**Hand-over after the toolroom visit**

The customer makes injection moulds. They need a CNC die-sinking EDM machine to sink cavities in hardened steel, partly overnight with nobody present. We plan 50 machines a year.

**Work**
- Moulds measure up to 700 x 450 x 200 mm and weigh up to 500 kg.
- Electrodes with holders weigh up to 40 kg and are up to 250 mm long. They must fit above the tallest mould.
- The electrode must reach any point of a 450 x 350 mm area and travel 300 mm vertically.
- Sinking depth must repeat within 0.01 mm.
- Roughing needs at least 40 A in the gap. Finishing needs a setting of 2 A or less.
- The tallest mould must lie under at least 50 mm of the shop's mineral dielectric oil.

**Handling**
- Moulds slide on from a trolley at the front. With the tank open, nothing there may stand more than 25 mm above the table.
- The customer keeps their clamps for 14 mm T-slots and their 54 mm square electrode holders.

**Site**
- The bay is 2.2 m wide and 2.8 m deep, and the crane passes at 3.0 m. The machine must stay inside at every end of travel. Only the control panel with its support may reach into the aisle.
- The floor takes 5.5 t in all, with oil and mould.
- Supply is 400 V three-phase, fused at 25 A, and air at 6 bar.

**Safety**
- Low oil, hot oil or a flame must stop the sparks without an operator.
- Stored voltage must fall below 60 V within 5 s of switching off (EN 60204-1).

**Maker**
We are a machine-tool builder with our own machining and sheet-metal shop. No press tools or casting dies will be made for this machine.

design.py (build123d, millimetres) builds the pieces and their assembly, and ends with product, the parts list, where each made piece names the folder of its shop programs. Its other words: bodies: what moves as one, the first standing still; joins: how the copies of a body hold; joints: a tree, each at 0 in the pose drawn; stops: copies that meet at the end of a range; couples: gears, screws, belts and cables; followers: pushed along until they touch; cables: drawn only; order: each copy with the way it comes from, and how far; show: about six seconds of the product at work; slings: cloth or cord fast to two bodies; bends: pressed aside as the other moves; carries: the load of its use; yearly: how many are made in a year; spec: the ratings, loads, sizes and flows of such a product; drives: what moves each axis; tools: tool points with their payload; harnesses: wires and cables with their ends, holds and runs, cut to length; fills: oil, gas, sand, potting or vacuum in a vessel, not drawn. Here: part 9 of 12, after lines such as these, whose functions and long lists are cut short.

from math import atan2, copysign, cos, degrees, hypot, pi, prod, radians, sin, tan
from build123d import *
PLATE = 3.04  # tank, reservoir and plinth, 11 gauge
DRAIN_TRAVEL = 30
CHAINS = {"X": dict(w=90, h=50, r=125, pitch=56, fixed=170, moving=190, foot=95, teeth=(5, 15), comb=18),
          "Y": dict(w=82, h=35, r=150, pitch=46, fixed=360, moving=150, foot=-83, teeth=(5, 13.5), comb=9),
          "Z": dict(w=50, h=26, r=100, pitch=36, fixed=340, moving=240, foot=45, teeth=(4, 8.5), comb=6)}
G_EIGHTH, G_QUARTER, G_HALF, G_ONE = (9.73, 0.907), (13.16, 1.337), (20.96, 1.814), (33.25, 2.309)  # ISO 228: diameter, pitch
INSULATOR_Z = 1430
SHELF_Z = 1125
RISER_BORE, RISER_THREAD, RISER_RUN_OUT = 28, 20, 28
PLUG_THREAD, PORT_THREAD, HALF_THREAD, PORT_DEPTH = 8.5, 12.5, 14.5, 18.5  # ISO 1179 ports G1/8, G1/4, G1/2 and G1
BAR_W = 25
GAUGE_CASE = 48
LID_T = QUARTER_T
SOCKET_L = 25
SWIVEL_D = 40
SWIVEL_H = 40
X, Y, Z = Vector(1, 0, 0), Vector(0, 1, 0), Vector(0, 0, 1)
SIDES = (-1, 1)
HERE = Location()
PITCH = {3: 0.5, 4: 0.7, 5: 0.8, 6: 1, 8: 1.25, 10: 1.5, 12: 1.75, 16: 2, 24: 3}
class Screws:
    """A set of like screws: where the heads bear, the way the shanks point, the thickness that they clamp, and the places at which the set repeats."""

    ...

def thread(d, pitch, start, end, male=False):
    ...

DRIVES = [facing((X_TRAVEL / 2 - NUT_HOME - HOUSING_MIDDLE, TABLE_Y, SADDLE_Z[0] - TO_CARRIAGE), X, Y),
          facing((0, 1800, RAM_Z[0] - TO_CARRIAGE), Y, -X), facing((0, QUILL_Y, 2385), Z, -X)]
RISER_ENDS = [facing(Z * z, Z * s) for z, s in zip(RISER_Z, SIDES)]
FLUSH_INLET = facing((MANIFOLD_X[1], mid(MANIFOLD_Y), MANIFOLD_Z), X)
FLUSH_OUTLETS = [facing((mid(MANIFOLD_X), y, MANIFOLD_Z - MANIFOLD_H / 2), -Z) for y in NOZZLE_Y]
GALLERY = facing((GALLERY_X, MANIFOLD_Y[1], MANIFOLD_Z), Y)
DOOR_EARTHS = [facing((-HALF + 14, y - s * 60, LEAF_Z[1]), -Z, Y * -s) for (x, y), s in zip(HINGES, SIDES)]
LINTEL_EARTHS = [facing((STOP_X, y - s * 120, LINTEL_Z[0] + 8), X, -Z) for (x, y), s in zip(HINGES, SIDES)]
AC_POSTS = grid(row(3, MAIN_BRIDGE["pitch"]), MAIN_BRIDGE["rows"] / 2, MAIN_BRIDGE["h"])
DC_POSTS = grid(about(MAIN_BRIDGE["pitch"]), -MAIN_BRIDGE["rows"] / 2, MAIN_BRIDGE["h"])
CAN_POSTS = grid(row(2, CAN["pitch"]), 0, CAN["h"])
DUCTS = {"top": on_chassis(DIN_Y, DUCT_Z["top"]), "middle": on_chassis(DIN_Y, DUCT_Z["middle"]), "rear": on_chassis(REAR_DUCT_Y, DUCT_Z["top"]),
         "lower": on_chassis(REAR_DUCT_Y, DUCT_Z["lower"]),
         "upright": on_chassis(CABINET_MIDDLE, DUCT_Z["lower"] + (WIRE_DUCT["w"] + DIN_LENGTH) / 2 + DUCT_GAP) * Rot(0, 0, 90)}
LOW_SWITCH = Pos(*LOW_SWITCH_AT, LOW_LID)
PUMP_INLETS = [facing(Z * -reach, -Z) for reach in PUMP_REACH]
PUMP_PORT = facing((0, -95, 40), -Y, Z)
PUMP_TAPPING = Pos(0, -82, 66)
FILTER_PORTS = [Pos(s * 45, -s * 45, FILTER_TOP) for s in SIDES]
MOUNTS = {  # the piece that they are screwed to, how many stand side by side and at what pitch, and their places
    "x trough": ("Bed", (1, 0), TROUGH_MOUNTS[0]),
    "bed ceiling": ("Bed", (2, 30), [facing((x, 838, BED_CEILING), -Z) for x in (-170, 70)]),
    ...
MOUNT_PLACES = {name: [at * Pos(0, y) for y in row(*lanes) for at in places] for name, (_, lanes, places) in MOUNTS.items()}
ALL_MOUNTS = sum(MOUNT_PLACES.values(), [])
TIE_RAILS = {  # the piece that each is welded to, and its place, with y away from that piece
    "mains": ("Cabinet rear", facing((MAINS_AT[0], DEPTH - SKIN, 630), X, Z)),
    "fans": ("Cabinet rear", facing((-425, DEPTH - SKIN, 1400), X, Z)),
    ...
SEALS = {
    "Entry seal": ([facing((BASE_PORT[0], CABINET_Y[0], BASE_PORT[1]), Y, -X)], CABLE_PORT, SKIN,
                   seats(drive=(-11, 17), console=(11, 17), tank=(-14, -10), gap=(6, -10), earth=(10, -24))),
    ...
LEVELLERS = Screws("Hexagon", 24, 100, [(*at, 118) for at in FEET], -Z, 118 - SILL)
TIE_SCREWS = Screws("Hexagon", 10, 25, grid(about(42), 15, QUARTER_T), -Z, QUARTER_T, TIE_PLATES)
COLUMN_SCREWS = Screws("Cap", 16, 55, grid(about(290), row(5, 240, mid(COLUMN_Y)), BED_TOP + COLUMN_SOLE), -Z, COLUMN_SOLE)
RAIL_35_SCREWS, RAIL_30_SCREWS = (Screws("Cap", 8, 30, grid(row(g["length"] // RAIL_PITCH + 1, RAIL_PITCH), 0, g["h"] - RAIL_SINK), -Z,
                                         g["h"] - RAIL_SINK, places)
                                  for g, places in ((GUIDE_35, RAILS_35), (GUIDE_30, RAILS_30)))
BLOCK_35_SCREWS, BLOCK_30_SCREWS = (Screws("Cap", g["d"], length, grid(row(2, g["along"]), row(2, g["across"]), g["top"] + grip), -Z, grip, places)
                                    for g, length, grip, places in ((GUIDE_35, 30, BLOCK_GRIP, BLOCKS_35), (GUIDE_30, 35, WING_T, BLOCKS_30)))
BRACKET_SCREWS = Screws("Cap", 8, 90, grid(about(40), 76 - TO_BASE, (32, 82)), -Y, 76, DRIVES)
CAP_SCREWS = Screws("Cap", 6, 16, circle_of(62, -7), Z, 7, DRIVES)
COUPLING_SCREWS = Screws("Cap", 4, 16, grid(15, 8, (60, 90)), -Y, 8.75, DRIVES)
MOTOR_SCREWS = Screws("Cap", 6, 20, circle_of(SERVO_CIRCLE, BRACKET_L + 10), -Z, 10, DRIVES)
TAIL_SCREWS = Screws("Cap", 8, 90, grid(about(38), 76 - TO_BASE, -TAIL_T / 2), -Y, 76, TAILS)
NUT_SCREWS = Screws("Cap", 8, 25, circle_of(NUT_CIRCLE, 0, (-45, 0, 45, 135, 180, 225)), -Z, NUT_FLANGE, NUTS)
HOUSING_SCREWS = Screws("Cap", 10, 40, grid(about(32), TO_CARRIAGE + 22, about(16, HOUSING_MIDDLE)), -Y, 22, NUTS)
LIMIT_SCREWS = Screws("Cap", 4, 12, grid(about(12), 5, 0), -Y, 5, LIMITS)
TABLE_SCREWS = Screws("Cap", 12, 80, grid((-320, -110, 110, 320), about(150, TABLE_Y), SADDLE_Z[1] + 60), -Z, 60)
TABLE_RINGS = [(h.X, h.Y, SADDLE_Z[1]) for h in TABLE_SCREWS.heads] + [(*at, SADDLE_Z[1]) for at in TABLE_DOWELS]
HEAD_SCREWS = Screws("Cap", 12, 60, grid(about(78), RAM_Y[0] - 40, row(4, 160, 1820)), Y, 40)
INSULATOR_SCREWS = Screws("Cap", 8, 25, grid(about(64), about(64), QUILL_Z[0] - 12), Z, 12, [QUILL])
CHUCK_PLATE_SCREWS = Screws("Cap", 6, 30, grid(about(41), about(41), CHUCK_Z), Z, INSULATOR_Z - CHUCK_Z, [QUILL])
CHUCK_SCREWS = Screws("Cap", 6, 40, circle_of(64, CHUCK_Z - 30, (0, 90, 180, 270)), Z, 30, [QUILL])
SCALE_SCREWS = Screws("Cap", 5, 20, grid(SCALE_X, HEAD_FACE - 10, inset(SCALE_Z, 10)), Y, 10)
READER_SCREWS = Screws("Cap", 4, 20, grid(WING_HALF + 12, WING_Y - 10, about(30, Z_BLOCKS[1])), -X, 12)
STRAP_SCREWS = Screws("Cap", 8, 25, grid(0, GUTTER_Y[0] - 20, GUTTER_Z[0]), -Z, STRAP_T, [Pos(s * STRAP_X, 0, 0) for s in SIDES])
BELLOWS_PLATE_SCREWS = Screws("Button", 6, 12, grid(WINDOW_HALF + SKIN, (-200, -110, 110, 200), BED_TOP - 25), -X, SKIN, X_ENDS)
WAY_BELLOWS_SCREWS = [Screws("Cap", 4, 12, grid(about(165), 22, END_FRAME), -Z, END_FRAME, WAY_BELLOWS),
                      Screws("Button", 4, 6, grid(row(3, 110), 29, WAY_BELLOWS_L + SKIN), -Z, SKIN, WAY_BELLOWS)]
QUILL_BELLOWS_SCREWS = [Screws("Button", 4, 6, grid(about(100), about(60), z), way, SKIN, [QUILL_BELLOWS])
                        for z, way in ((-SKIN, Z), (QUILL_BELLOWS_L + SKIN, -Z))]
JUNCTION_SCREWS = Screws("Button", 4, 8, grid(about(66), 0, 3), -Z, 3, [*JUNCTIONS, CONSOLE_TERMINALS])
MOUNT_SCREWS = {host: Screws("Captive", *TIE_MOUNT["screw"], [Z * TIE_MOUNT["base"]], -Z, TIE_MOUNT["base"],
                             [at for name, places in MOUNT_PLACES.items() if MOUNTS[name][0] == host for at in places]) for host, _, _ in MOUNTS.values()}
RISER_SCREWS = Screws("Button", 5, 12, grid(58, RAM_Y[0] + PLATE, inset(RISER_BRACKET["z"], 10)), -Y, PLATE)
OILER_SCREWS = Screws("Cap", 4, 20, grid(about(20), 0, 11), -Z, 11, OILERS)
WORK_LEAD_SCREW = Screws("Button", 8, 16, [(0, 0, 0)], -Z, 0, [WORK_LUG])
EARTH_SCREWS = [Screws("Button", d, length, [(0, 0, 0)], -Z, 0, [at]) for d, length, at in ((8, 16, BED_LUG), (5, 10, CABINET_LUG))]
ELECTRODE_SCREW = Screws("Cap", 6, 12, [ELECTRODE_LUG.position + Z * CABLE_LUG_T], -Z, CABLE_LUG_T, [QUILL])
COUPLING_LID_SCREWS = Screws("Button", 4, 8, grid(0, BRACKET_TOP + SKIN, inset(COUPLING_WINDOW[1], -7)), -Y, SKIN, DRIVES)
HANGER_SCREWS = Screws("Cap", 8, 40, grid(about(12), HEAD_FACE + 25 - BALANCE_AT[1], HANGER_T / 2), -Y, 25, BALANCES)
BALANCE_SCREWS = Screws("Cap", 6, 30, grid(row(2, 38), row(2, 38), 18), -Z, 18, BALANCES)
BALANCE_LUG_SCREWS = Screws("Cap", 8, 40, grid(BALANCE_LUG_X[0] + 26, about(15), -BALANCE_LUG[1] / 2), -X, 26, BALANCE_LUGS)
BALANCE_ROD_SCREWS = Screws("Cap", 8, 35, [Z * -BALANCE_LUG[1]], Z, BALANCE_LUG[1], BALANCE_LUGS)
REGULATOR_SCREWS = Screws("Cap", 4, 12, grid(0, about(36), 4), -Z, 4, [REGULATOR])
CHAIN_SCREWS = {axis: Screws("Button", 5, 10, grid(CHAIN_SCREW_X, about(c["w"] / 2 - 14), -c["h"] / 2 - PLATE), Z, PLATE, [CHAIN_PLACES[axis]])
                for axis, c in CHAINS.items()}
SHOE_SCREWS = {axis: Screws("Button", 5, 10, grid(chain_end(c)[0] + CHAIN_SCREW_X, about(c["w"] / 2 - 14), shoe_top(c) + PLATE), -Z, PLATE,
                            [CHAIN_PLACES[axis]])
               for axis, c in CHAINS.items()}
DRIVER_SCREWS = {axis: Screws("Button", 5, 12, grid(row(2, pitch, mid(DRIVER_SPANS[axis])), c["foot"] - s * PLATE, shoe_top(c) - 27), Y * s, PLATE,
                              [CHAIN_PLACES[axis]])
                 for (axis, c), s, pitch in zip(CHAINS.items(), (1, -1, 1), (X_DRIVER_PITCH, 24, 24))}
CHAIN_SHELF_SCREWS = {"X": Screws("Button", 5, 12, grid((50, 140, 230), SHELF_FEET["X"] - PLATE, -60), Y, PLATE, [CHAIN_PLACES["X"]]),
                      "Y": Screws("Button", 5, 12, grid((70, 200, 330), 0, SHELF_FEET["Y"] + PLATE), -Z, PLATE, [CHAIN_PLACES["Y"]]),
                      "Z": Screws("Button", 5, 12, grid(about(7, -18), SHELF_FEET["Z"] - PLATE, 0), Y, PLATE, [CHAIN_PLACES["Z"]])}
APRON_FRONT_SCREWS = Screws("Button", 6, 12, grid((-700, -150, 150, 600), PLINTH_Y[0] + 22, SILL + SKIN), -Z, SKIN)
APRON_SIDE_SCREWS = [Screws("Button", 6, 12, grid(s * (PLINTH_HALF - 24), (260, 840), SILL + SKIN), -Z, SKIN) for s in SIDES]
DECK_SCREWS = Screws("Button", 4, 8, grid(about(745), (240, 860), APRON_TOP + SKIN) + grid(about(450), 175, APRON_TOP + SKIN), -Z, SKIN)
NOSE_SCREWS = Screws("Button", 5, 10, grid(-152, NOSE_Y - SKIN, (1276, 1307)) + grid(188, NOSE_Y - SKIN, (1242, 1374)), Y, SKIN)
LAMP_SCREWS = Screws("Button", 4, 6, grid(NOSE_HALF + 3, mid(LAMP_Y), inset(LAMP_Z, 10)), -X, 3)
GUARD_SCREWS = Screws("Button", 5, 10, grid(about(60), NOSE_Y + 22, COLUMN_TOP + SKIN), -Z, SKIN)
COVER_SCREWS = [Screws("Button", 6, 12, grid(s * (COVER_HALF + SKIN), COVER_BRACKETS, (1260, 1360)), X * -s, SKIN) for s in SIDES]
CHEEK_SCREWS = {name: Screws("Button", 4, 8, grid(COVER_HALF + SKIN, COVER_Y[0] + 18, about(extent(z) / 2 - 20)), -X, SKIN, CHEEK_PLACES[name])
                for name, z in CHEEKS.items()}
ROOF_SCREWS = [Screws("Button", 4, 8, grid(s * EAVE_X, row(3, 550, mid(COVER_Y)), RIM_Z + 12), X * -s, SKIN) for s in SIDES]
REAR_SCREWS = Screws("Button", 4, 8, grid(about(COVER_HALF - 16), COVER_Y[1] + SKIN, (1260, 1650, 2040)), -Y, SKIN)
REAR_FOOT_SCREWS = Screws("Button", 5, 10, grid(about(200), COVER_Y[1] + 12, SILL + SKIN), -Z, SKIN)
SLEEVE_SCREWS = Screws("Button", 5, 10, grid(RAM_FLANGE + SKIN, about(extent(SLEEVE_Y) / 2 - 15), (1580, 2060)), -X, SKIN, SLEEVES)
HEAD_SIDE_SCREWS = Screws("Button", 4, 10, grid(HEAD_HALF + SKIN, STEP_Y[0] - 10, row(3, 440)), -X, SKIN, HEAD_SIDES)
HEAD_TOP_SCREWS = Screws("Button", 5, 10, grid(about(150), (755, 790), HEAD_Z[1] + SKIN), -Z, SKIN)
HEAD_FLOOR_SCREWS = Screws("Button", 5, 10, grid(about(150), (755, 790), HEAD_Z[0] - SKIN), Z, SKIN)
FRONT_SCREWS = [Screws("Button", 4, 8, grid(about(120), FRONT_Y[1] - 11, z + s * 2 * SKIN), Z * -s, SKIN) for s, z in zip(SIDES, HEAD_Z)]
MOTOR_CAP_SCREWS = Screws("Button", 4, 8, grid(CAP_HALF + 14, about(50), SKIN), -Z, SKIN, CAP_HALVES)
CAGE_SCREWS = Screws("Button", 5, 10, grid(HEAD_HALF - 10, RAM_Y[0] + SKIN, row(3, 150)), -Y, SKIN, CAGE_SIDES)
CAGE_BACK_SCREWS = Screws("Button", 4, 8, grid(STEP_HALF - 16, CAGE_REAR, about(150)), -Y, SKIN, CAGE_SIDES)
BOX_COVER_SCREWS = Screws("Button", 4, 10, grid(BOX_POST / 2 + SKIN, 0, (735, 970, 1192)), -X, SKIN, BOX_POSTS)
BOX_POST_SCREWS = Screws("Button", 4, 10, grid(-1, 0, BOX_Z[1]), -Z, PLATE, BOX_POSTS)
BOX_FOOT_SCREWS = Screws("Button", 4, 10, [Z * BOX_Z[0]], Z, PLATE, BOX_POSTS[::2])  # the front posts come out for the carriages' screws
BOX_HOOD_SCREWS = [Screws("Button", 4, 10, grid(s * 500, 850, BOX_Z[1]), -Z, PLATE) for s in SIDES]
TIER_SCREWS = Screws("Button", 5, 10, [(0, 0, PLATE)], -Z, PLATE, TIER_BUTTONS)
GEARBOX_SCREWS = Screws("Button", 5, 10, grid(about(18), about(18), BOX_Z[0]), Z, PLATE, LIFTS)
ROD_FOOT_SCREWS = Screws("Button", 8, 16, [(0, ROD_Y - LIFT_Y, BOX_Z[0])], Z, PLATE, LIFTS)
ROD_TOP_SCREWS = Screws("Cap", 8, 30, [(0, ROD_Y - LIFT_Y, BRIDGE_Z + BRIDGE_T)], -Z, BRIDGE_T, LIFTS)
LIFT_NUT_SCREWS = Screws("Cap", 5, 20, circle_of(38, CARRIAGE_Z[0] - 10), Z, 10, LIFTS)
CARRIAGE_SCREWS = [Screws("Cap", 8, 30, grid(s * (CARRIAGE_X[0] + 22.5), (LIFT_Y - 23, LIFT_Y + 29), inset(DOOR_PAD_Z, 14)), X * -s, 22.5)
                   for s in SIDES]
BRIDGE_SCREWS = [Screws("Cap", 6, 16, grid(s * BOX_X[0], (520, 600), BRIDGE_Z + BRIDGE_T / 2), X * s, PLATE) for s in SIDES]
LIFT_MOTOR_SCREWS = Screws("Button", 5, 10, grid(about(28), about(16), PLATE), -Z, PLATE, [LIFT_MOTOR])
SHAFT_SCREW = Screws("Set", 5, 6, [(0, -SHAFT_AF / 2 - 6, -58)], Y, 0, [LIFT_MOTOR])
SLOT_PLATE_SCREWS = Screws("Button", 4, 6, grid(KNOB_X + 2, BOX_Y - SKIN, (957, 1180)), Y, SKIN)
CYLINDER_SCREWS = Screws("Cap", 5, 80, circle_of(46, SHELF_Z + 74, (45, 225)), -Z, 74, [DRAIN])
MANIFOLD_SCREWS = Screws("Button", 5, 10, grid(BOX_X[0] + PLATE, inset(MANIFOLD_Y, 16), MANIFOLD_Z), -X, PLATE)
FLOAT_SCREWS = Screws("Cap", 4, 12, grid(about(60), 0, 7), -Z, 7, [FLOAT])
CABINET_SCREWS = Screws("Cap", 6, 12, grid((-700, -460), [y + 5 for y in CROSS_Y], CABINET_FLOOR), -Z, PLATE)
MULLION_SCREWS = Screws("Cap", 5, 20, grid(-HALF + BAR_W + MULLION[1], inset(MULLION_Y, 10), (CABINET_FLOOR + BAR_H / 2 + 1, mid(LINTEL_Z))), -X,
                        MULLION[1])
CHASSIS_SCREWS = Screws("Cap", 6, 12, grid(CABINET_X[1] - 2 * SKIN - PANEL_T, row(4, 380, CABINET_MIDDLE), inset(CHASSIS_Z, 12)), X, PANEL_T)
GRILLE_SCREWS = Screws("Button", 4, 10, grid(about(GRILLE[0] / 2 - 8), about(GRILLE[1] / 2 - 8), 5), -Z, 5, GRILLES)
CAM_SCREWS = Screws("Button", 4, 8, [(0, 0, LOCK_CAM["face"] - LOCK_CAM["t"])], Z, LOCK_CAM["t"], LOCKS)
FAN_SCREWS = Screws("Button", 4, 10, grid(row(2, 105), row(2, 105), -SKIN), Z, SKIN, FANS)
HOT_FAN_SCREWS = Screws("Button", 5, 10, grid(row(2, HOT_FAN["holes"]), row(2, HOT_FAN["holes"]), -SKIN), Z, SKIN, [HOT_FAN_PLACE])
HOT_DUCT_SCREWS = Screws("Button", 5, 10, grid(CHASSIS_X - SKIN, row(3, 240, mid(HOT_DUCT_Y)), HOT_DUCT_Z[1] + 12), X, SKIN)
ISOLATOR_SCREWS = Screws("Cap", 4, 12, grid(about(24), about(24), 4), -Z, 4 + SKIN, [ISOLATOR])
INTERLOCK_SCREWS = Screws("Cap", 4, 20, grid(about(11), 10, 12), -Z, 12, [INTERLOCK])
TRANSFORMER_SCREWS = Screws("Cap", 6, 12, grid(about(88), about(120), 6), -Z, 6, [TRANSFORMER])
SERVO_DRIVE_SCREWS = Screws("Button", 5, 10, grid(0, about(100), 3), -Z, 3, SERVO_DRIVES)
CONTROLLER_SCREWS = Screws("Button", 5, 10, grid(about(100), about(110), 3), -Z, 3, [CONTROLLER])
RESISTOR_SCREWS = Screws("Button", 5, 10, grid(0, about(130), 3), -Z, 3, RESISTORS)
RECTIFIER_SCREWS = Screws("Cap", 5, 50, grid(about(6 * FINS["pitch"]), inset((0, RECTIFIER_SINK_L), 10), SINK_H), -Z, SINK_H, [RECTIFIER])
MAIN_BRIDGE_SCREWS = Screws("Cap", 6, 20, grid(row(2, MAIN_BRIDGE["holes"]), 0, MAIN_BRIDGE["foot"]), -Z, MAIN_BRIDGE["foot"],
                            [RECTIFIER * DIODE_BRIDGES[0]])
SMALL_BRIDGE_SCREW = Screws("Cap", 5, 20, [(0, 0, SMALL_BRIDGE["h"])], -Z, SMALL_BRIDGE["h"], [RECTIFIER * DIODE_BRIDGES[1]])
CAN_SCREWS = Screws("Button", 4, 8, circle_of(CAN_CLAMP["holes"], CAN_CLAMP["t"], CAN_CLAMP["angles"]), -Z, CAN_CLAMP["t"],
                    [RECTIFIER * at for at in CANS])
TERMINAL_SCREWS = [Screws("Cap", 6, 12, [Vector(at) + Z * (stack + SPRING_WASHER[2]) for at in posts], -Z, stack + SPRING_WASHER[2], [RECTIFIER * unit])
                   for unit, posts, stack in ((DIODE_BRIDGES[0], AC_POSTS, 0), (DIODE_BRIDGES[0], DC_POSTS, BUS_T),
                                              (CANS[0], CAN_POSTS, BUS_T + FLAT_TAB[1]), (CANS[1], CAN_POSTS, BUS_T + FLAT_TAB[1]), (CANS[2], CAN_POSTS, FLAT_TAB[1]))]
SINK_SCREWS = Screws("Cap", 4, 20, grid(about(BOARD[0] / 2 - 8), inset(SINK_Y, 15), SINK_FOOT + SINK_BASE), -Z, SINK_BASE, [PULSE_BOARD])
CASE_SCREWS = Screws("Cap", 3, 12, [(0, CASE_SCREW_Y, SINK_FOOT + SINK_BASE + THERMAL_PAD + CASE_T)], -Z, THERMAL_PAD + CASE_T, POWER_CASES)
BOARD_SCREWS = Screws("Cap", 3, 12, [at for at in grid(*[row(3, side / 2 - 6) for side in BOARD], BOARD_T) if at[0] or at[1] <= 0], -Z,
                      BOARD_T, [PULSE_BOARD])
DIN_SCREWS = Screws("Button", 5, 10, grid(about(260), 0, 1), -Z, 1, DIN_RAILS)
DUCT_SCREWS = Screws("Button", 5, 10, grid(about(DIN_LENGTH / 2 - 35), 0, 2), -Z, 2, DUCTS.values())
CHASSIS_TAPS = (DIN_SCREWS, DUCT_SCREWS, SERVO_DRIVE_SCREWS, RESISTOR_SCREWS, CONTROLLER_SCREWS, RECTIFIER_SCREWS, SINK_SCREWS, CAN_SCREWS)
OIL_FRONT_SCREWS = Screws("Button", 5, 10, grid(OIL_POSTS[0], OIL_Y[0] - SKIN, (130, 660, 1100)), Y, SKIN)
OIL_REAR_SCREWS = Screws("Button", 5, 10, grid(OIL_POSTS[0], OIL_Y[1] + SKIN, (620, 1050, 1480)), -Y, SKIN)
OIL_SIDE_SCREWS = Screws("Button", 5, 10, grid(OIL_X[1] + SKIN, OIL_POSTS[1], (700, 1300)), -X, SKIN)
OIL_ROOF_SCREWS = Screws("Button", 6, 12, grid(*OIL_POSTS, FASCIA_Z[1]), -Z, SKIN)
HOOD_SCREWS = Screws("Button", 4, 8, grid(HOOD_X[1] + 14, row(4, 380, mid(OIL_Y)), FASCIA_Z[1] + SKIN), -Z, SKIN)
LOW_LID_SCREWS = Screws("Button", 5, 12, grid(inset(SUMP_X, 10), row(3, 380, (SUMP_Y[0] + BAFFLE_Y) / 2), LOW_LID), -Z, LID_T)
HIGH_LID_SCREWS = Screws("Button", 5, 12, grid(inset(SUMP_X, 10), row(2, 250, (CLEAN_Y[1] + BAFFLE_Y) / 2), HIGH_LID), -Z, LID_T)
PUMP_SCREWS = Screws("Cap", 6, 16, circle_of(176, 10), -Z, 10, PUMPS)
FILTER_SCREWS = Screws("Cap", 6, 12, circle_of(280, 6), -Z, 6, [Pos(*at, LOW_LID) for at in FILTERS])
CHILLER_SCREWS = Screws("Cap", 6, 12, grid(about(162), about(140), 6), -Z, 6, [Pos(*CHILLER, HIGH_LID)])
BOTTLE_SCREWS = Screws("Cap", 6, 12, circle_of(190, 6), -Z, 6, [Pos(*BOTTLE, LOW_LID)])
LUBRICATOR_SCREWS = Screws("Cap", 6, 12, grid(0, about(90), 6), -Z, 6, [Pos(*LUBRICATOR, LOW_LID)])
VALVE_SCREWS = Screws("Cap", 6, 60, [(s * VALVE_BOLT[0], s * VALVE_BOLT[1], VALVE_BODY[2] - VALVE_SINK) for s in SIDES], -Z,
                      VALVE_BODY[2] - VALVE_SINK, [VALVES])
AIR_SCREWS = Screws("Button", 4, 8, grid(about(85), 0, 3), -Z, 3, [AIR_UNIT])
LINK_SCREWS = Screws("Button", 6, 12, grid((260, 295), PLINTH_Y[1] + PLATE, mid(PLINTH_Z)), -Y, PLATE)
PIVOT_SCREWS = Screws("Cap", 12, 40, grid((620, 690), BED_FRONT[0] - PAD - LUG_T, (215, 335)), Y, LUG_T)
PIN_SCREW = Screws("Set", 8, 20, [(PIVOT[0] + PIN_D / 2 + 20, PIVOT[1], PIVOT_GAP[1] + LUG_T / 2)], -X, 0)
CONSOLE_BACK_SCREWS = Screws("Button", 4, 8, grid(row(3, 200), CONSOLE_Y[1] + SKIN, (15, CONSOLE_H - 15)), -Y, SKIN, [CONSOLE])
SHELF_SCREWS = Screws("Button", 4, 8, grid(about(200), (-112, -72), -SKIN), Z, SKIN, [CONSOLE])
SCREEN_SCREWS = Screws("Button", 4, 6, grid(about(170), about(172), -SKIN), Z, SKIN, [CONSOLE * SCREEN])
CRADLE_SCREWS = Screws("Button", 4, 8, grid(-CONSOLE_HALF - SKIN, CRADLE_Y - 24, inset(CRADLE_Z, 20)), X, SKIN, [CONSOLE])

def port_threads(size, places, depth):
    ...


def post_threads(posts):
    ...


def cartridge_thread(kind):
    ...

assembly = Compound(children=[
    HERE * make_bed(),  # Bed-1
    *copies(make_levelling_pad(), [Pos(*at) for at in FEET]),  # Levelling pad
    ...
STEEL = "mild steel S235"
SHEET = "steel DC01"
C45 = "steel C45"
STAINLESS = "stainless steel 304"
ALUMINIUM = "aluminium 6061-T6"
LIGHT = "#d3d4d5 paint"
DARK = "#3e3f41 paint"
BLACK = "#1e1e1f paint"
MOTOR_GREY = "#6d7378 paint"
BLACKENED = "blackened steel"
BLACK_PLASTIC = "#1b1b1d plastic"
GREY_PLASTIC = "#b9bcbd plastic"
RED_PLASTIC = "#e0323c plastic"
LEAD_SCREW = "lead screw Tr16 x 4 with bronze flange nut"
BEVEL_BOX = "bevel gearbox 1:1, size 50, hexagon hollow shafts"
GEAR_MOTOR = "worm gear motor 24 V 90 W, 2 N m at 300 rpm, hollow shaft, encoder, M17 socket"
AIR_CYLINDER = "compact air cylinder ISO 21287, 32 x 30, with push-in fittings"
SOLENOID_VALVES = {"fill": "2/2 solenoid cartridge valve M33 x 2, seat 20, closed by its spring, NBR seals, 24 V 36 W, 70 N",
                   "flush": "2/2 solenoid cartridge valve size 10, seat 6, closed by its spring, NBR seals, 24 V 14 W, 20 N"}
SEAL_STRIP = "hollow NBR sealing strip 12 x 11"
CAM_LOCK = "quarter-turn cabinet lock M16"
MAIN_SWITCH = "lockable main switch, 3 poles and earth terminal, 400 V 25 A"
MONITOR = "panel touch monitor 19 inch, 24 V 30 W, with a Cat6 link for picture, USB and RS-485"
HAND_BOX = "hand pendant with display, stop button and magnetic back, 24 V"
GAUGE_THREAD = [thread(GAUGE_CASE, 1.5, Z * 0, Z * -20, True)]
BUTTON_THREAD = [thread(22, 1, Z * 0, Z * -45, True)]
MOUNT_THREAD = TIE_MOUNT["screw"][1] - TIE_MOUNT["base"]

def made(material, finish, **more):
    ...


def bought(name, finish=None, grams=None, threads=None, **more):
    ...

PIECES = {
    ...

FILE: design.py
    "Insulator": made("G10 laminate", "#4a4b49 plastic"),
    "Chuck plate": made(STAINLESS, "stainless steel", threads=[thread(*G_EIGHTH, Z * INSULATOR_Z, Z * (INSULATOR_Z - 9))]),
    "Chuck": bought("pneumatic electrode chuck for 54 mm holders, spring-locked, 6 bar", "chrome", 1700, material="stainless steel 420"),
    "Chuck ring": bought("ORING 12x2", material="rubber NBR"),
    "Air fitting": bought("push-in fitting G1/8 for tube 6", "chrome", 12, [thread(*G_EIGHTH, Z * 0, Z * -6, True)]),
    "Cable lug M6": bought("angled crimp lug 16 mm2, M6", "zinc steel", 9, material="copper"),
    "Quill bellows": bought("pleated box bellows of coated cloth 226 x 226, 40 to 450 long", "black rubber", material="fabric"),
    "Quill bellows frame": made(STEEL, BLACKENED),
    "Way bellows": bought("pleated way cover of coated cloth 454 x 85, 90 to 650 long", "black rubber", material="fabric"),
    "Way bellows frame": made(STEEL, BLACKENED),
    "Bellows plate": made(SHEET, DARK),
    "Plinth front": made(STEEL, BLACK),
    "Plinth rear": made(STEEL, BLACK),
    "Plinth left": made(STEEL, BLACK),
    "Plinth right": made(STEEL, BLACK),
    "Plinth bearer": made(STEEL, BLACK),
    "Plinth tie": made(STEEL, BLACK),
    "Tie plate": made(STEEL, BLACK),
    "Apron front": made(SHEET, LIGHT),
    "Apron left": made(SHEET, LIGHT),
    "Apron right": made(SHEET, LIGHT),
    "Apron deck": made(SHEET, LIGHT),
    "Service deck": made(SHEET, LIGHT),
    "Levelling grommet": bought("blind grommet for a hole of 56, light grey", "#d3d4d5 plastic", material="rubber NBR"),
    "Gutter": made(SHEET, DARK),
    "Gutter end": made(SHEET, DARK),
    "Gutter strap": made(STEEL, DARK),
    "Spout": made(STEEL, DARK),
    "Return pipe": made(STEEL, DARK),
    "Nose cover": made(SHEET, DARK),
    "Work lamp": bought("LED machine lamp 24 V 3 W, IP67", DARK, 110),
    "Rail guard": made(SHEET, DARK),
    "Ram wiper": made("rubber NBR", "black rubber"),
    "Column cover left": made(SHEET, DARK),
    "Column cover right": made(SHEET, DARK),
    "Lower cheek": made(SHEET, DARK),
    "Middle cheek": made(SHEET, DARK),
    "Upper cheek": made(SHEET, DARK),
    "Column roof": made(SHEET, DARK),
    "Roof gable": made(SHEET, DARK),
    "Column back": made(SHEET, DARK),
    "Ram cover": made(SHEET, DARK),
    "Head front": made(SHEET, LIGHT),
    "Head side": made(SHEET, DARK),
    "Head top": made(SHEET, DARK),
    "Head floor": made(SHEET, DARK),
    "Motor cap half": made(SHEET, DARK),
    "Motor cap lid": made(SHEET, DARK),
    "Perforated cover": made(SHEET, DARK),
    "Head back": made(SHEET, DARK),
    "Tank wall": made(STEEL, DARK),
    "Tank floor": made(STEEL, DARK),
    "Tank back": made(STEEL, DARK),
    "Tank duct": made(STEEL, DARK),
    "Fill socket": made(STEEL, DARK, threads=port_threads(G_ONE, RISER_ENDS, RISER_THREAD)),
    "Check valve": bought("screw-in check valve G1 with side outlets and seal, opens at 0.2 bar", "brass", 260, [thread(*G_ONE, Z * -PLATE, Z * -16, True)]),
    "Middle tier": made(STEEL, DARK),
    "Tier rib": made(STEEL, DARK),
    "Tier hook": made(STEEL, DARK),
    "Door pad": made(STEEL, DARK),
    "Upper tier": made(STEEL, DARK),
    "Front rim": made(STEEL, DARK),
    "Side rim": made(STEEL, DARK),
    "Catch bar": made(STEEL, DARK),
    "Tier button": made("brass C360", "brass"),
    "Lower seal": bought(SEAL_STRIP, "black rubber", 160, material="rubber NBR"),
    "Upper seal": bought(SEAL_STRIP + ", 1870 long", "black rubber", 165, material="rubber NBR"),
    "Post seal": made("rubber NBR", "black rubber"),
    "Tier wedge": made(STEEL, DARK),
    "Tier shoe": made(STEEL, DARK),
    "Tier pad": made("phenolic laminate", "#6b4226 plastic"),
    "Box wall left": made(STEEL, DARK),
    "Box wall right": made(STEEL, DARK),
    "Box tray left": made(STEEL, DARK),
    "Box tray right": made(STEEL, DARK),
    "Box hood left": made(STEEL, DARK),
    "Box hood right": made(STEEL, DARK),
    "Box cover left": made(SHEET, DARK),
    "Box cover right": made(SHEET, DARK),
    "Box post": made(STEEL, DARK),
    "Lift bridge left": made(STEEL, BLACKENED),
    "Lift bridge right": made(STEEL, BLACKENED),
    "Lift carriage left": made(ALUMINIUM, "black anodised aluminium"),
    "Lift carriage right": made(ALUMINIUM, "black anodised aluminium"),
    "Guide rod": made("hardened shaft steel", "steel"),
    "Stop sleeve": made(STEEL, DARK),
    "Switch plate": made(STEEL, DARK),
    "Linear bush": bought("linear ball bush LM20UU", "steel", 90),
    "Bush circlip": bought("internal circlip DIN 472 32 x 1.2", BLACKENED, 2, material="spring steel", flexible=True),
    "Lift screw": bought(LEAD_SCREW, "steel", 600),
    "Lift nut": bought(LEAD_SCREW, "bronze", 220),
    "Lift bush": bought("sintered bronze bush 12 x 16 x 15", "bronze", 10),
    "Gearbox": bought(BEVEL_BOX, "aluminium", 430, GEARBOX_SCREWS.threads()),
    "Gearbox input": bought(BEVEL_BOX, "steel", 74),
    "Gearbox output": bought(BEVEL_BOX, "steel", 29),
    "Cross shaft": made(C45, BLACKENED),
    "Lift motor": bought(GEAR_MOTOR, BLACK, 1900, LIFT_MOTOR_SCREWS.threads()),
    "Lift motor shaft": bought(GEAR_MOTOR, "steel", 115, [thread(5, PITCH[5], (0, -12.5, -58), (0, -6, -58))]),
    "Overflow chute": made(SHEET, DARK),
    "Weir guide": made(STAINLESS, "stainless steel"),
    "Weir": made(STAINLESS, "stainless steel"),
    "Weir arm": made(STAINLESS, "stainless steel"),
    "Weir hood": made(STAINLESS, "stainless steel"),
    "Level switch": bought("float switch M10 with 60 C thermostat, 24 V", "stainless steel", 45, [thread(10, PITCH[10], Z * 0, Z * 18, True)]),
    "Weir slider": made(STAINLESS, "stainless steel"),
    "Weir knob": bought("knurled thumb screw DIN 464 M6 x 16, stainless", "chrome", 28, [thread(6, 1, Z * 0, Z * -16, True)]),
    "Slot plate": made(SHEET, BLACKENED),
    "Level scale": made(STAINLESS, "stainless steel"),
    "Drain shelf": made(STEEL, DARK),
    "Drain cylinder": bought(AIR_CYLINDER, "aluminium", 300),
    "Drain piston": bought(AIR_CYLINDER, "chrome", 57, [thread(8, PITCH[8], Z * (SHELF_Z - DRAIN_TRAVEL - 12), Z * (SHELF_Z - DRAIN_TRAVEL + 4))]),
    "Drain stem": bought("ROD M8x350"),
    "Nut M8": bought("ISO4032 M8"),
    "Drain plug": made("stainless steel 303", "stainless steel", threads=[thread(8, PITCH[8], Z * 30, Z * 12)]),
    "Drain washer": bought("flat gasket NBR 58 x 36 x 3", "black rubber", 8, material="rubber NBR"),
    "Flush manifold": made(ALUMINIUM, "aluminium",
                           threads=port_threads(G_QUARTER, [FLUSH_INLET, *FLUSH_OUTLETS],
                                                PORT_THREAD) + port_threads(G_EIGHTH, [GALLERY], PLUG_THREAD)),
    "Gallery plug": bought("socket pipe plug DIN 906 G1/8, sealed", "brass", 3, [thread(*G_EIGHTH, Z * 0, Z * -7, True)]),
    "Flush elbow": bought("swivel hose elbow G1/4 with ferrule and seal", "zinc steel", 70, [thread(*G_QUARTER, Z * 0, Z * -10, True)]),
    **{f"Hose {kind}": bought(f"swivel hose {kind} G1 with ferrules and seal", "zinc steel", grams, [thread(*G_ONE, Z * 0, Z * -10, True)])
       for kind, grams in (("union", 260), ("elbow", 450), ("corner tee", 540), ("tee", 540))},
    "Flush nozzle": bought("jointed coolant hose G1/4 with cock and nozzle", BLACK_PLASTIC, 60, [thread(*G_QUARTER, Z * 0, Z * 9, True)],
                           material="acetal (POM)"),
    "Float switch": bought("float switch with a stem of 475 and terminal box, 24 V", "#77787a paint", 450),
    "Fire nozzle": bought("extinguisher nozzle M18 x 1", "brass", 80, [thread(18, 1, Z * 0, Z * -30, True)]),
    "Flame sensor": bought("infrared flame sensor M18 x 1, 24 V", "chrome", 60, [thread(18, 1, Z * 0, Z * -30, True)]),
    "Sensor nut": bought("sensor nut M18 x 1", "chrome", 7, [thread(18, 1, Z * 0, Z * 4)]),
    "Cabinet front": made(SHEET, LIGHT),
    "Cabinet rear": made(SHEET, LIGHT),
    "Cabinet back": made(SHEET, LIGHT),
    "Cabinet floor": made(STEEL, LIGHT),
    "Cabinet roof": made(STEEL, LIGHT),
    "Cabinet sill": made(STEEL, LIGHT),
    "Cabinet lintel": made(STEEL, LIGHT),
    "Cabinet top rail": made(STEEL, LIGHT),
    "Cabinet top panel": made(SHEET, LIGHT),
    "Mullion": made(STEEL, LIGHT),
    "Jamb stop": made(SHEET, LIGHT),
    "Sill stop": made(SHEET, LIGHT),
    "Lintel stop": made(SHEET, LIGHT),
    "Front door seal": bought("hollow NBR sealing strip 8 x 14, 2630 long", "black rubber", 160, material="rubber NBR"),
    "Rear door seal": bought("hollow NBR sealing strip 8 x 14, 2665 long", "black rubber", 160, material="rubber NBR"),
    "Front door": made(SHEET, LIGHT),
    "Rear door": made(SHEET, LIGHT),
    "Door lip": made(SHEET, LIGHT),
    "Earth stud": bought("STUD M4x10"),
    "Nut M4": bought("ISO4032 M4"),
    "Hinge screw": bought("shoulder screw ISO 7379 6 x 4, M5", BLACKENED, 5, [thread(5, PITCH[5], Z * 0, Z * -9, True)]),
    "Hinge washer": bought("bronze thrust washer 6 x 12 x 2", "bronze", 1.4),
    "Lock housing": bought(CAM_LOCK, "chrome", 35, [thread(16, 1, Z * 0, Z * (-BAR_W - 7), True)]),
    "Lock barrel": bought(CAM_LOCK, "chrome", 20, CAM_SCREWS.threads()),
    "Lock ring": bought("panel nut M16 x 1", "zinc steel", 5, [thread(16, 1, Z * 0, Z * 4)]),
    "Lock cam": bought("cam 32 with ramps for a cabinet lock", "zinc steel", 15),

    "Grille": bought("louvred air filter 440 x 177", "#e9e9e6 plastic", 280, material="ABS V0"),
    "Eye bolt": bought("eye bolt DIN 580 M10", "zinc steel", 110, [thread(10, PITCH[10], Z * 0, Z * -17, True)]),
    "Nut M10": bought("ISO4032 M10"),
    "Chassis": made("galvanised steel DX51D", "zinc steel"),
    "Clinch nut": bought("CLINCH M6"),
    "Servo drive": bought("servo amplifier 750 W, 200 V", BLACK_PLASTIC, 1600),
    "Controller": bought("CNC computer with motion card and I/O, 24 V 60 W", "aluminium", 3200),
    "Resistor": bought("wirewound resistor 6.8 ohm 500 W in an aluminium case, on feet, with thermal switch", "aluminium", 850),
    "Ignition resistor": bought("wirewound resistor 150 ohm 500 W in an aluminium case, on feet, with thermal switch", "aluminium", 850),
    "Resistor duct": made(SHEET, LIGHT),
    "Duct end": made(SHEET, LIGHT),
    "Duct outlet": made(SHEET, LIGHT),
    "Resistor fan": bought("fan 200 x 51, 24 V 100 W, 600 m3/h at 180 Pa", "aluminium", 1000, HOT_FAN_SCREWS.threads()),
    "Rectifier sink": made("aluminium 6063-T6", "aluminium"),
    "Main bridge": bought("three-phase bridge rectifier 800 V 110 A with M6 terminals", "#e9e9e6 plastic", 280, post_threads(AC_POSTS + DC_POSTS)),
    "Ignition bridge": bought("three-phase bridge rectifier 36MT80, 800 V 35 A", BLACK_PLASTIC, 20),
    "Capacitor clamp": bought("capacitor ring clamp 76 with three feet and screw", "zinc steel", 48),
    "Main capacitor": bought("screw-terminal electrolytic capacitor 22000 uF 100 V, 76 x 105", "#27406b plastic", 600, post_threads(CAN_POSTS)),
    "Ignition capacitor": bought("screw-terminal film capacitor 470 uF 600 V, 76 x 105", "#27406b plastic", 600, post_threads(CAN_POSTS)),
    "Plus bar": made("copper ETP", "tin-plated copper"),
    "Minus bar": made("copper ETP", "tin-plated copper"),
    "Main bleeder": bought("ceramic discharge resistor 330 ohm 30 W with screw tags", "#e9e9e6 plastic", 55),
    "Ignition bleeder": bought("ceramic discharge resistor 4700 ohm 30 W with screw tags", "#e9e9e6 plastic", 55),
    "Spring washer M6": bought("DIN137 M6"),
    "Heat sink": made("aluminium 6063-T6", "aluminium"),
    "Thermal pad": bought("insulating thermal pad for TO-247", GREY_PLASTIC, 0.3, material="polyimide"),
    "Transistor": bought("SiC MOSFET C3M0065090D, 900 V 36 A, TO-247", BLACK_PLASTIC, 6),
    "Blocking diode": bought("ultrafast diode STTH6004W, 400 V 60 A, TO-247", BLACK_PLASTIC, 6),
    "Pulse board": made("FR4", "green plastic"),
    "Standoff": bought("STANDOFF M3x15"),
    "DIN rail": bought("top hat rail 35 x 7.5, 550 long", "zinc steel", 180),
    "Breaker": bought("circuit breaker, 3 poles, 400 V 16 A, terminals for two wires", GREY_PLASTIC, 360),
    "Motor protector": bought("motor-protective circuit breaker, 3 poles, 400 V, 1.4 to 2 A", GREY_PLASTIC, 290),
    "Contactor": bought("contactor 400 V 18 A, coil 24 V, one break contact, terminals for two wires", GREY_PLASTIC, 380),
    "Safety relay": bought("safety relay 24 V, two channels", "#e0b81c plastic", 200),
    "Power supply": bought("power supply 400 V to 24 V, 480 W, with 8 electronically fused outputs", "aluminium", 1260),
    "Gap fuse": bought("rail fuse holder 22 x 58 with a fast link, 63 A 250 V DC", GREY_PLASTIC, 200),
    "Gap contactor": bought("DC contactor, 2 poles with two-chamber terminals, 250 V 65 A, coil 24 V, one break contact", GREY_PLASTIC, 950),
    "Finishing relay": bought("rail relay 250 V 6 A, coil 24 V", GREY_PLASTIC, 60),
    "Finishing capacitor": bought("pulse capacitor 4.7 nF 1000 V in a rail terminal", GREY_PLASTIC, 40),
    "Terminal strip": bought("row of 30 four-level rail terminals, 6 mm2, with bridges and earth feet", GREY_PLASTIC, 900),
    "Door driver": bought("rail DC motor controller 24 V 6 A, reversing, with encoder input", GREY_PLASTIC, 130),
    "Wire duct": bought("slotted wiring duct 40 x 60, 550 long", GREY_PLASTIC, 230, material="PVC"),
    "Duct lid": bought("snap-on lid for a wiring duct 40, 550 long", GREY_PLASTIC, 70, material="PVC"),
    "Transformer": bought("three-phase isolating transformer 6 kVA, 400 V to 200, 180 and 58 V, secondaries fused at 10, 2 and 50 A", "#6b4a2b paint", 62000),
    "Fan": bought("fan 120 x 38, 24 V 12 W", BLACK_PLASTIC, 330, FAN_SCREWS.threads()),
    "Main switch": bought(MAIN_SWITCH, GREY_PLASTIC, 250, ISOLATOR_SCREWS.threads()),
    "Main switch handle": bought(MAIN_SWITCH, RED_PLASTIC, 60),
    "Mains gland": bought("cable gland M25 x 1.5", GREY_PLASTIC, 20, [thread(25, 1.5, Z * 0, Z * -10, True)]),
    "Gland nut": bought("gland nut M25 x 1.5", GREY_PLASTIC, 3, [thread(25, 1.5, Z * 0, Z * 5)]),
    "Door interlock": bought("inductive safety switch 24 V", "#e0b81c plastic", 50),
    "Reservoir shell": made(STEEL, DARK),
    "Reservoir side": made(STEEL, DARK),
    "Reservoir baffle": made(STEEL, DARK),
    "Clean room floor": made(STEEL, DARK),
    "Sludge hatch": made(SHEET, DARK),
    "Low level switch": bought("screw-in float switch G1, stem 490, 24 V", "stainless steel", 380, [thread(*G_ONE, Z * 0, Z * -14, True)]),
    "Reservoir socket": made(STEEL, DARK, threads=port_threads(G_ONE, [HERE], SOCKET_L)),
    "Reservoir plug": bought("collar plug DIN 908 G1 with sealing ring", "zinc steel", 130, [thread(*G_ONE, Z * 0, Z * -16, True)]),
    "Sight glass": bought("oil sight glass G1 with sealing ring", "aluminium", 40, [thread(*G_ONE, Z * 0, Z * -PORT_DEPTH, True)]),
    "Return pipe seal": bought("edge seal for a pipe 160 x 80, vulcanised to a ring", "black rubber", material="rubber NBR"),
    "Hose grommet": bought("open grommet for a hole of 90", "black rubber", material="rubber NBR"),
    "Hose seal": bought("membrane grommet for a hole of 90, pierced for four lines", "black rubber", material="rubber NBR"),
    "Clean hose grommet": bought("open grommet for a hole of 42", "black rubber", material="rubber NBR"),
    "Reservoir skid": made(STEEL, DARK),
    "Lid lug": made(STEEL, DARK),
    "Settling lid": made(STEEL, DARK, threads=port_threads(G_ONE, [LOW_SWITCH], LID_T)),
    "Clean lid": made(STEEL, DARK),
    "Oil post": made(STEEL, DARK),
    "Rear oil post": made(STEEL, DARK),
    "Oil link": made(STEEL, BLACK),
    "Oil front": made(SHEET, DARK),
    "Oil rear": made(SHEET, DARK),
    "Oil side": made(SHEET, DARK),
    "Oil roof": made(SHEET, LIGHT),
    "Gauge panel": made(SHEET, LIGHT),
    "Cooler hood": made(SHEET, LIGHT),
    "Hood end": made(SHEET, LIGHT),
    "Filter gauge": bought("panel pressure gauge 0 to 4 bar, bezel 70", "chrome", 180, GAUGE_THREAD),
    "Flush gauge": bought("panel pressure gauge -1 to 3 bar, bezel 56", "#ececec paint", 130, GAUGE_THREAD),
    "Gauge ring": bought("ring nut M48 x 1.5", "zinc steel", 35, [thread(GAUGE_CASE, 1.5, Z * 0, Z * 6)]),
    "Filter pump": bought("immersion pump 400 V 750 W, 110 l/min at 2 bar, 520 deep", MOTOR_GREY, 19000,
                          port_threads(G_ONE, [PUMP_PORT, PUMP_INLETS[0]], PORT_DEPTH) + port_threads(G_EIGHTH, [PUMP_TAPPING], PLUG_THREAD)),
    "Fill pump": bought("immersion pump 400 V 550 W, 100 l/min at 1.5 bar, 370 deep", MOTOR_GREY, 16000,
                        port_threads(G_ONE, [PUMP_PORT, PUMP_INLETS[1]], PORT_DEPTH)),
    "Suction strainer": bought("suction strainer G1, stainless", "stainless steel", 400, [thread(*G_ONE, Z * 0, Z * -10, True)]),
    "Filter": bought("filter housing with a 5 micron paper cartridge, 4 bar", MOTOR_GREY, 11000, port_threads(G_ONE, FILTER_PORTS, PORT_DEPTH)),
    "Chiller": bought("immersion oil cooler 400 V 900 W with thermostat", LIGHT, 38000),
    "Extinguisher": bought("automatic extinguisher 6 l with foot and 24 V valve", "#c0281e paint", 10000),
    "Lubricator": bought("central lubricator 2 l, 24 V 20 W", GREY_PLASTIC, 2800),
    "Valve block": made(ALUMINIUM, "aluminium"),
    "Fill valve": bought(SOLENOID_VALVES["fill"], "zinc steel", 480, cartridge_thread("fill")),
    "Fill poppet": bought(SOLENOID_VALVES["fill"], "steel", 95),
    "Fill coil": bought(SOLENOID_VALVES["fill"], BLACK_PLASTIC, 520),
    "Flush valve": bought(SOLENOID_VALVES["flush"], "zinc steel", 180, cartridge_thread("flush")),
    "Flush poppet": bought(SOLENOID_VALVES["flush"], "steel", 8),
    "Flush coil": bought(SOLENOID_VALVES["flush"], BLACK_PLASTIC, 230),
    "Needle valve": bought("needle valve cartridge size 08 with knob, lock nut and NBR seals", "zinc steel", 95, cartridge_thread("needle")),
    "Valve plug": bought("socket pipe plug DIN 906 G1/2, sealed", "brass", 21, [thread(*G_HALF, Z * 0, Z * -9, True)]),
    "Air unit": bought("air filter-regulator G1/4 with two 5/2 valves, 24 V", "aluminium", 900),
    "Junction box": bought("sensor and valve distribution box 24 V, six M12 ports and an M23 socket, IP67", GREY_PLASTIC, 180),
    "Console terminals": bought("block of 16 three-wire terminals, 1.5 mm2, with an earth foot", GREY_PLASTIC, 120),
    "Tie mount": bought("cable tie mount with a captive screw M6", BLACK_PLASTIC, 7, [thread(6, PITCH[6], Z * 0, Z * -MOUNT_THREAD, True)]),
    "Tie rail": made(STEEL, LIGHT),
    "Riser bracket": made(STEEL, BLACK),
    **{name: bought(f"slit sealing grommet for a hole of {hole}, pierced " + ", ".join(f"{d:g}" for _, _, d in held.values()), "black rubber",
                    material="rubber NBR") for name, (_, hole, _, held) in SEALS.items()},
    "Oil distributor": bought("metering distributor for way oil, four outlets", "brass", 150),
    "Grommet": bought("open grommet for a hole of 70", "black rubber", material="rubber NBR"),
    "Pivot plate": made(STEEL, BLACK),
    "Pivot lug": made(STEEL, BLACK),
    "Arm stop": made(STEEL, BLACK),
    "Pivot pin": made(C45, "steel"),
    "Pivot bush": bought("sintered bronze flange bush 30 x 36 x 30", "bronze", 80),
    "Pivot wave washer": bought("wave spring washer 31 x 45", BLACKENED, 4, material="spring steel", flexible=True),
    "Arm hub": made(STEEL, LIGHT),
    "Arm side": made(STEEL, LIGHT),
    "Arm top": made(STEEL, LIGHT),
    "Arm bottom": made(STEEL, LIGHT),
    "Large sleeve": made(STEEL, LIGHT),
    "Middle sleeve": made(STEEL, LIGHT),
    "Small sleeve": made(STEEL, LIGHT),
    "Post": made(STEEL, LIGHT),
    "Post spigot": made(STEEL, LIGHT, threads=[thread(SWIVEL_D, 1.5, Z * (SWIVEL_H + 14), Z * (SWIVEL_H - 2), True)]),
    "Swivel washer": made("acetal (POM)", BLACK_PLASTIC),
    "Swivel stop pin": bought("ISO2338 5x12"),
    "Swivel hub": made(STEEL, LIGHT),
    "Swivel bush": bought("wrapped bronze bush 40 x 44 x 30", "bronze", 65),
    "Swivel wave washer": bought("wave spring washer 41 x 56", BLACKENED, 5, material="spring steel", flexible=True),
    "Swivel nut": bought("self-locking shaft nut KM8, M40 x 1.5", "zinc steel", 90, [thread(SWIVEL_D, 1.5, Z * 0, Z * 9)]),
    "Console shell": made(SHEET, LIGHT),
    "Console side left": made(SHEET, LIGHT),
    "Console side right": made(SHEET, LIGHT),
    "Console back": made(SHEET, LIGHT),
    "Keyboard shelf": made(SHEET, LIGHT),
    "Pendant cradle": made("stainless steel 430", "stainless steel"),
    "Screen": bought(MONITOR, BLACK_PLASTIC, 4200, SCREEN_SCREWS.threads()),
    "Screen glass": bought(MONITOR, "#ececec plastic", 600),
    "Screen keys": bought(MONITOR, "#9a9c9e plastic", 5),
    "Meter": bought("moving-coil panel meter for gap voltage or current", "#f2f2f2 plastic", 90),
    "Meter stud": bought("STUD M3x10"),
    "Nut M3": bought("ISO4032 M3"),
    "Stop button": bought("emergency stop button 22 mm, twist to reset, 24 V", RED_PLASTIC, 70, BUTTON_THREAD),
    "Push button": bought("push button 22 mm, 24 V", "chrome", 50, BUTTON_THREAD),
    "Button ring": bought("ring nut M22 x 1", BLACK_PLASTIC, 3, [thread(22, 1, Z * 0, Z * 6)]),
    "Keyboard": bought("compact USB keyboard 5 V", "#55565a plastic", 520),
    "Mouse": bought("USB mouse 5 V", BLACK_PLASTIC, 90),
    "Pendant": bought(HAND_BOX, BLACK_PLASTIC, 380),
    "Pendant stop": bought(HAND_BOX, RED_PLASTIC, 20),
    "Pendant keys": bought(HAND_BOX, "#4a9cc4 plastic", 25),
    "Pendant display": bought(HAND_BOX, "#7d8a68 plastic", 10),
    "Pendant magnet": bought("MAGNET 20x3"),
    **{name: bought(f"{Screws.KINDS[name.split()[0]]} {name.split()[2]}") for name in Screws.fitted},
}
for name, piece in PIECES.items():
    if "bought" not in piece:
        piece.setdefault("folder", name.lower().replace(" ", "_"))


def one(*names):
    return [f"{name}-1" for name in names]


def some(name, first, last=None):
    return [f"{name}-{k}" for k in range(first, (last or first) + 1)]


def pairs(*names):
    return [copy for name in names for copy in some(name, 1, 2)]


def hands(*names):
    return [f"{name} {hand}-1" for name in names for hand in ("left", "right")]


def join(how, first, others):
    return [[other, first, how] for other in others]


def put(names, way=None, travel=100):
    return {"put": names, **({"from": list(way), "travel": travel} if way else {})}


def led(names, *moves):
    return {"put": names, "path": [list(move) for move in moves]}


def aside(name, steps, *moves):
    return [{"group": name, "steps": steps}, led([f"@{name}"], *moves)]


def way_at(place, way):
    return (place * Pos(way)).position - place.position


def drive_in(screws, *which, sunk=0):
    """The steps that put a set's screws in, at all of its places or at those numbered."""
    steps = {}
    for k in which or range(len(screws.places)):
        way = way_at(screws.places[k], -screws.way)
        steps.setdefault(tuple(round(v, 4) for v in way), put([], way, screws.length + sunk + 2))["put"] += screws.copies[k]
    return list(steps.values())


AXES = ("x", "y", "z")
POWER_PARTS = some("Transistor", 1, 6) + pairs("Blocking diode")
CAPACITORS = pairs("Main capacitor") + one("Ignition capacitor")
UPPER_RAIL_UNITS = some("Breaker", 1, 3) + pairs("Motor protector") + some("Contactor", 1, 3) + one("Safety relay", "Power supply")
LOWER_RAIL_UNITS = some("Gap contactor", 1, 3) + one("Gap fuse", "Finishing relay", "Finishing capacitor", "Terminal strip", "Door driver")
DUCT_COPIES, DUCT_LIDS = dict(zip(DUCTS, some("Wire duct", 1, len(DUCTS)))), some("Duct lid", 1, len(DUCTS))
CHAIN_HALVES = {axis: one(f"{axis} chain", f"{axis} chain shoe")[::-1 if axis == "Z" else 1] for axis in CHAINS}  # on the shelf, on the driver
MOUNT_COPIES = {name: [f"Tie mount-{ALL_MOUNTS.index(at) + 1}" for at in places] for name, places in MOUNT_PLACES.items()}
RAIL_COPIES = dict(zip(TIE_RAILS, some("Tie rail", 1, len(TIE_RAILS))))
DOOR_SEALS = one("Front door seal", "Rear door seal")
BALL_SCREWS = one("X ball screw", "Y ball screw", "Z ball screw")
SERVO_CASES = pairs("Servo motor") + one("Brake servo motor")
SERVO_SHAFTS = pairs("Servo shaft") + one("Brake servo shaft")


def drive_dowels(k):
    return some("Bracket dowel", 4 * k + 1, 4 * k + 4)


def drive_fixed(k):
    axis = AXES[k].upper()
    names = [f"{name}-{k + 1}"
             for name in ("Motor bracket", "Bearing cap", "Shaft seal", "Coupling lid", "Tail bracket", "Thrust bearing outer", "Tail bearing outer")]
    screws = [copy for s in (BRACKET_SCREWS, CAP_SCREWS, COUPLING_LID_SCREWS, MOTOR_SCREWS, TAIL_SCREWS)
              for copy in s.copies[k]] + sum(LIMIT_SCREWS.copies[2 * k:2 * k + 2], [])
    chain = [CHAIN_HALVES[axis][0], f"{axis} chain shelf-1", *CHAIN_SCREWS[axis].all, *CHAIN_SHELF_SCREWS[axis].all]
    return [*names, SERVO_CASES[k], *drive_dowels(k), *some("Buffer", 2 * k + 1, 2 * k + 2),
            *some("Limit switch", 2 * k + 1, 2 * k + 2), *screws, *chain]


def drive_carried(k):
    axis = AXES[k].upper()
    screws = [*NUT_SCREWS.copies[k], *HOUSING_SCREWS.copies[k], *sum(OILER_SCREWS.copies[2 * k:2 * k + 2], []), *SHOE_SCREWS[axis].all,
              *DRIVER_SCREWS[axis].all]
    return [f"Ball nut-{k + 1}", f"Nut housing-{k + 1}", *some("Oil distributor", 2 * k + 1, 2 * k + 2),
            CHAIN_HALVES[axis][1], f"{axis} chain driver-1", *screws]


def drive_turning(k):
    return [BALL_SCREWS[k], SERVO_SHAFTS[k], *[f"{name}-{k + 1}" for name in ("Thrust bearing inner", "Tail bearing inner", "Lock nut", "Coupling")],
            f"Lock nut-{k + 4}", *COUPLING_SCREWS.copies[k]]


def drive_joins(k):
    n = k + 1
    return [*join("press", BALL_SCREWS[k], [f"Thrust bearing inner-{n}", f"Tail bearing inner-{n}"]),
            [f"Tail bearing outer-{n}", f"Tail bracket-{n}", "press"], [f"Shaft seal-{n}", f"Bearing cap-{n}", "press"],
            *join("press", one("Bed", "Column", "Head")[k], drive_dowels(k)),
            [f"Coupling-{n}", BALL_SCREWS[k], "clamp"], [f"Coupling-{n}", SERVO_SHAFTS[k], "clamp"],
            [f"Buffer-{2 * n - 1}", f"Bearing cap-{n}", "glue"], [f"Buffer-{2 * n}", f"Tail bracket-{n}", "glue"]]

def drive_steps(k):
    """A feed drive is built on the bench, and set on its base as one."""
    n, along, up = k + 1, way_at(DRIVES[k], Z), way_at(DRIVES[k], Y)
    fixed_end = [put(some("Motor bracket", n)), put([f"Thrust bearing outer-{n}", f"Thrust bearing inner-{n}"], -along),
                 *aside(f"{AXES[k]} bearing cap", [put(some("Bearing cap", n)), put(some("Shaft seal", n), along)], along * -100),
                 *drive_in(CAP_SCREWS, k), put(some("Buffer", 2 * n - 1), -along)]
    bench = [put([BALL_SCREWS[k], f"Ball nut-{n}"]), put(some("Nut housing", n), -along, 700), *drive_in(NUT_SCREWS, k),
             *aside(f"{AXES[k]} fixed bearing", fixed_end, along * 150), put(some("Lock nut", n), along), put(some("Coupling", n), along),
             put([SERVO_CASES[k], SERVO_SHAFTS[k]], along), *drive_in(MOTOR_SCREWS, k), *drive_in(COUPLING_SCREWS, k),
             put(some("Coupling lid", n), up), *drive_in(COUPLING_LID_SCREWS, k),
             put(some("Buffer", 2 * n), -along), put(some("Tail bracket", n), -along),
             put([f"Tail bearing outer-{n}", f"Tail bearing inner-{n}"], -along), put(some("Lock nut", n + 3), -along)]
    return [put(drive_dowels(k), up), put(some("Limit switch", 2 * n - 1, 2 * n), up), *drive_in(LIMIT_SCREWS, 2 * k, 2 * k + 1),
            *(mount_steps(f"{AXES[k]} trough") if AXES[k] != "z" else []),
            *aside(f"{AXES[k]} drive", bench, up * 200), *drive_in(BRACKET_SCREWS, k), *drive_in(TAIL_SCREWS, k)]


def slide_steps(k, name):
    """A slide gets its oil distributors, and is lowered on its blocks."""
    up = way_at(DRIVES[k], Y)
    return aside(f"{AXES[k]} slide",
                 [put(one(name)), put(some("Oil distributor", 2 * k + 1, 2 * k + 2), -up), *drive_in(OILER_SCREWS, 2 * k, 2 * k + 1)], up * 250)


def chain_steps(axis, way, slide):
    """Shelf and driver are screwed on, and the chain is slid in between them."""
    return [put(one(f"{axis} chain shelf", f"{axis} chain driver"), way, 120), *drive_in(CHAIN_SHELF_SCREWS[axis]), *drive_in(DRIVER_SCREWS[axis]),
            put(one(f"{axis} chain", f"{axis} chain shoe"), slide, 120), *drive_in(CHAIN_SCREWS[axis]), *drive_in(SHOE_SCREWS[axis])]


def earth_stud(n):
    return [f"Earth stud-{n}", f"Nut M4-{n}"]


def earth_stud_steps(n):
    way = way_at((DOOR_EARTHS + LINTEL_EARTHS)[n - 1], Z)
    return [put([name], way * s, 20) for name, s in zip(earth_stud(n), SIDES)]


def mounts(*names):
    return [copy for name in names for copy in MOUNT_COPIES[name]]


def mount_steps(*names):
    return [put(mounts(name), way_at(MOUNTS[name][2][0], Z), 20) for name in names]


def rail_step(name, *moves):
    way = way_at(TIE_RAILS[name][1], Y)
    return led([RAIL_COPIES[name]], *moves) if moves else put([RAIL_COPIES[name]], way, 20)


def seal_step(name, n=1):
    places, _, wall, _ = SEALS[name]
    return put(some(name, n), way_at(places[n - 1], Z), wall + 12)


BODIES = {
    "frame": [],
    "table": [*one("Saddle", "Table", "Tank wall", "Tank floor", "Tank back", "Tank duct", "Fill socket", "Lower seal", "Lift motor",
                   "Overflow chute", "Slot plate", "Level scale",
                   "Drain shelf", "Drain cylinder", "Junction box", "Flush manifold", "Float switch", "Fire nozzle", "Flame sensor"),
              *mounts("x driver", "saddle", "saddle left", "saddle right"), RAIL_COPIES["weir"],
              "Spout-1", *some("Table ring", 1, 10), *some("Dowel", 5, 6),
              *JUNCTION_SCREWS.copies[0], *WORK_LEAD_SCREW.all,
              *pairs("Way bellows frame", "Catch bar", "Post seal", "Guide rod", "Stop sleeve", "Lift bush", "Gearbox", "Weir guide",
                     "Flush nozzle", "Sensor nut"),
              *one("Switch plate", "Gallery plug", "Flush elbow", "Check valve"), *pairs("Tier wedge"), *some("Limit switch", 7, 8),
              "Hose elbow-5", *some("Tier hook", 1, 5),
              *sum(LIMIT_SCREWS.copies[6:], []),
              *hands("Box wall", "Box tray", "Box hood", "Box cover", "Lift bridge"), *pairs("Line seal left", "Line seal right"),
              *some("Box post", 1, 4),
              *some("Guide block 35", 1, 4), *drive_carried(0), *sum(BLOCK_35_SCREWS.copies[:4], []),
              *[copy for s in (TABLE_SCREWS, BOX_COVER_SCREWS, BOX_POST_SCREWS, *BOX_HOOD_SCREWS, GEARBOX_SCREWS, ROD_FOOT_SCREWS, ROD_TOP_SCREWS,
                               BOX_FOOT_SCREWS, *BRIDGE_SCREWS, LIFT_MOTOR_SCREWS,
                               SLOT_PLATE_SCREWS, CYLINDER_SCREWS, MANIFOLD_SCREWS, FLOAT_SCREWS, WAY_BELLOWS_SCREWS[0]) for copy in s.all]],
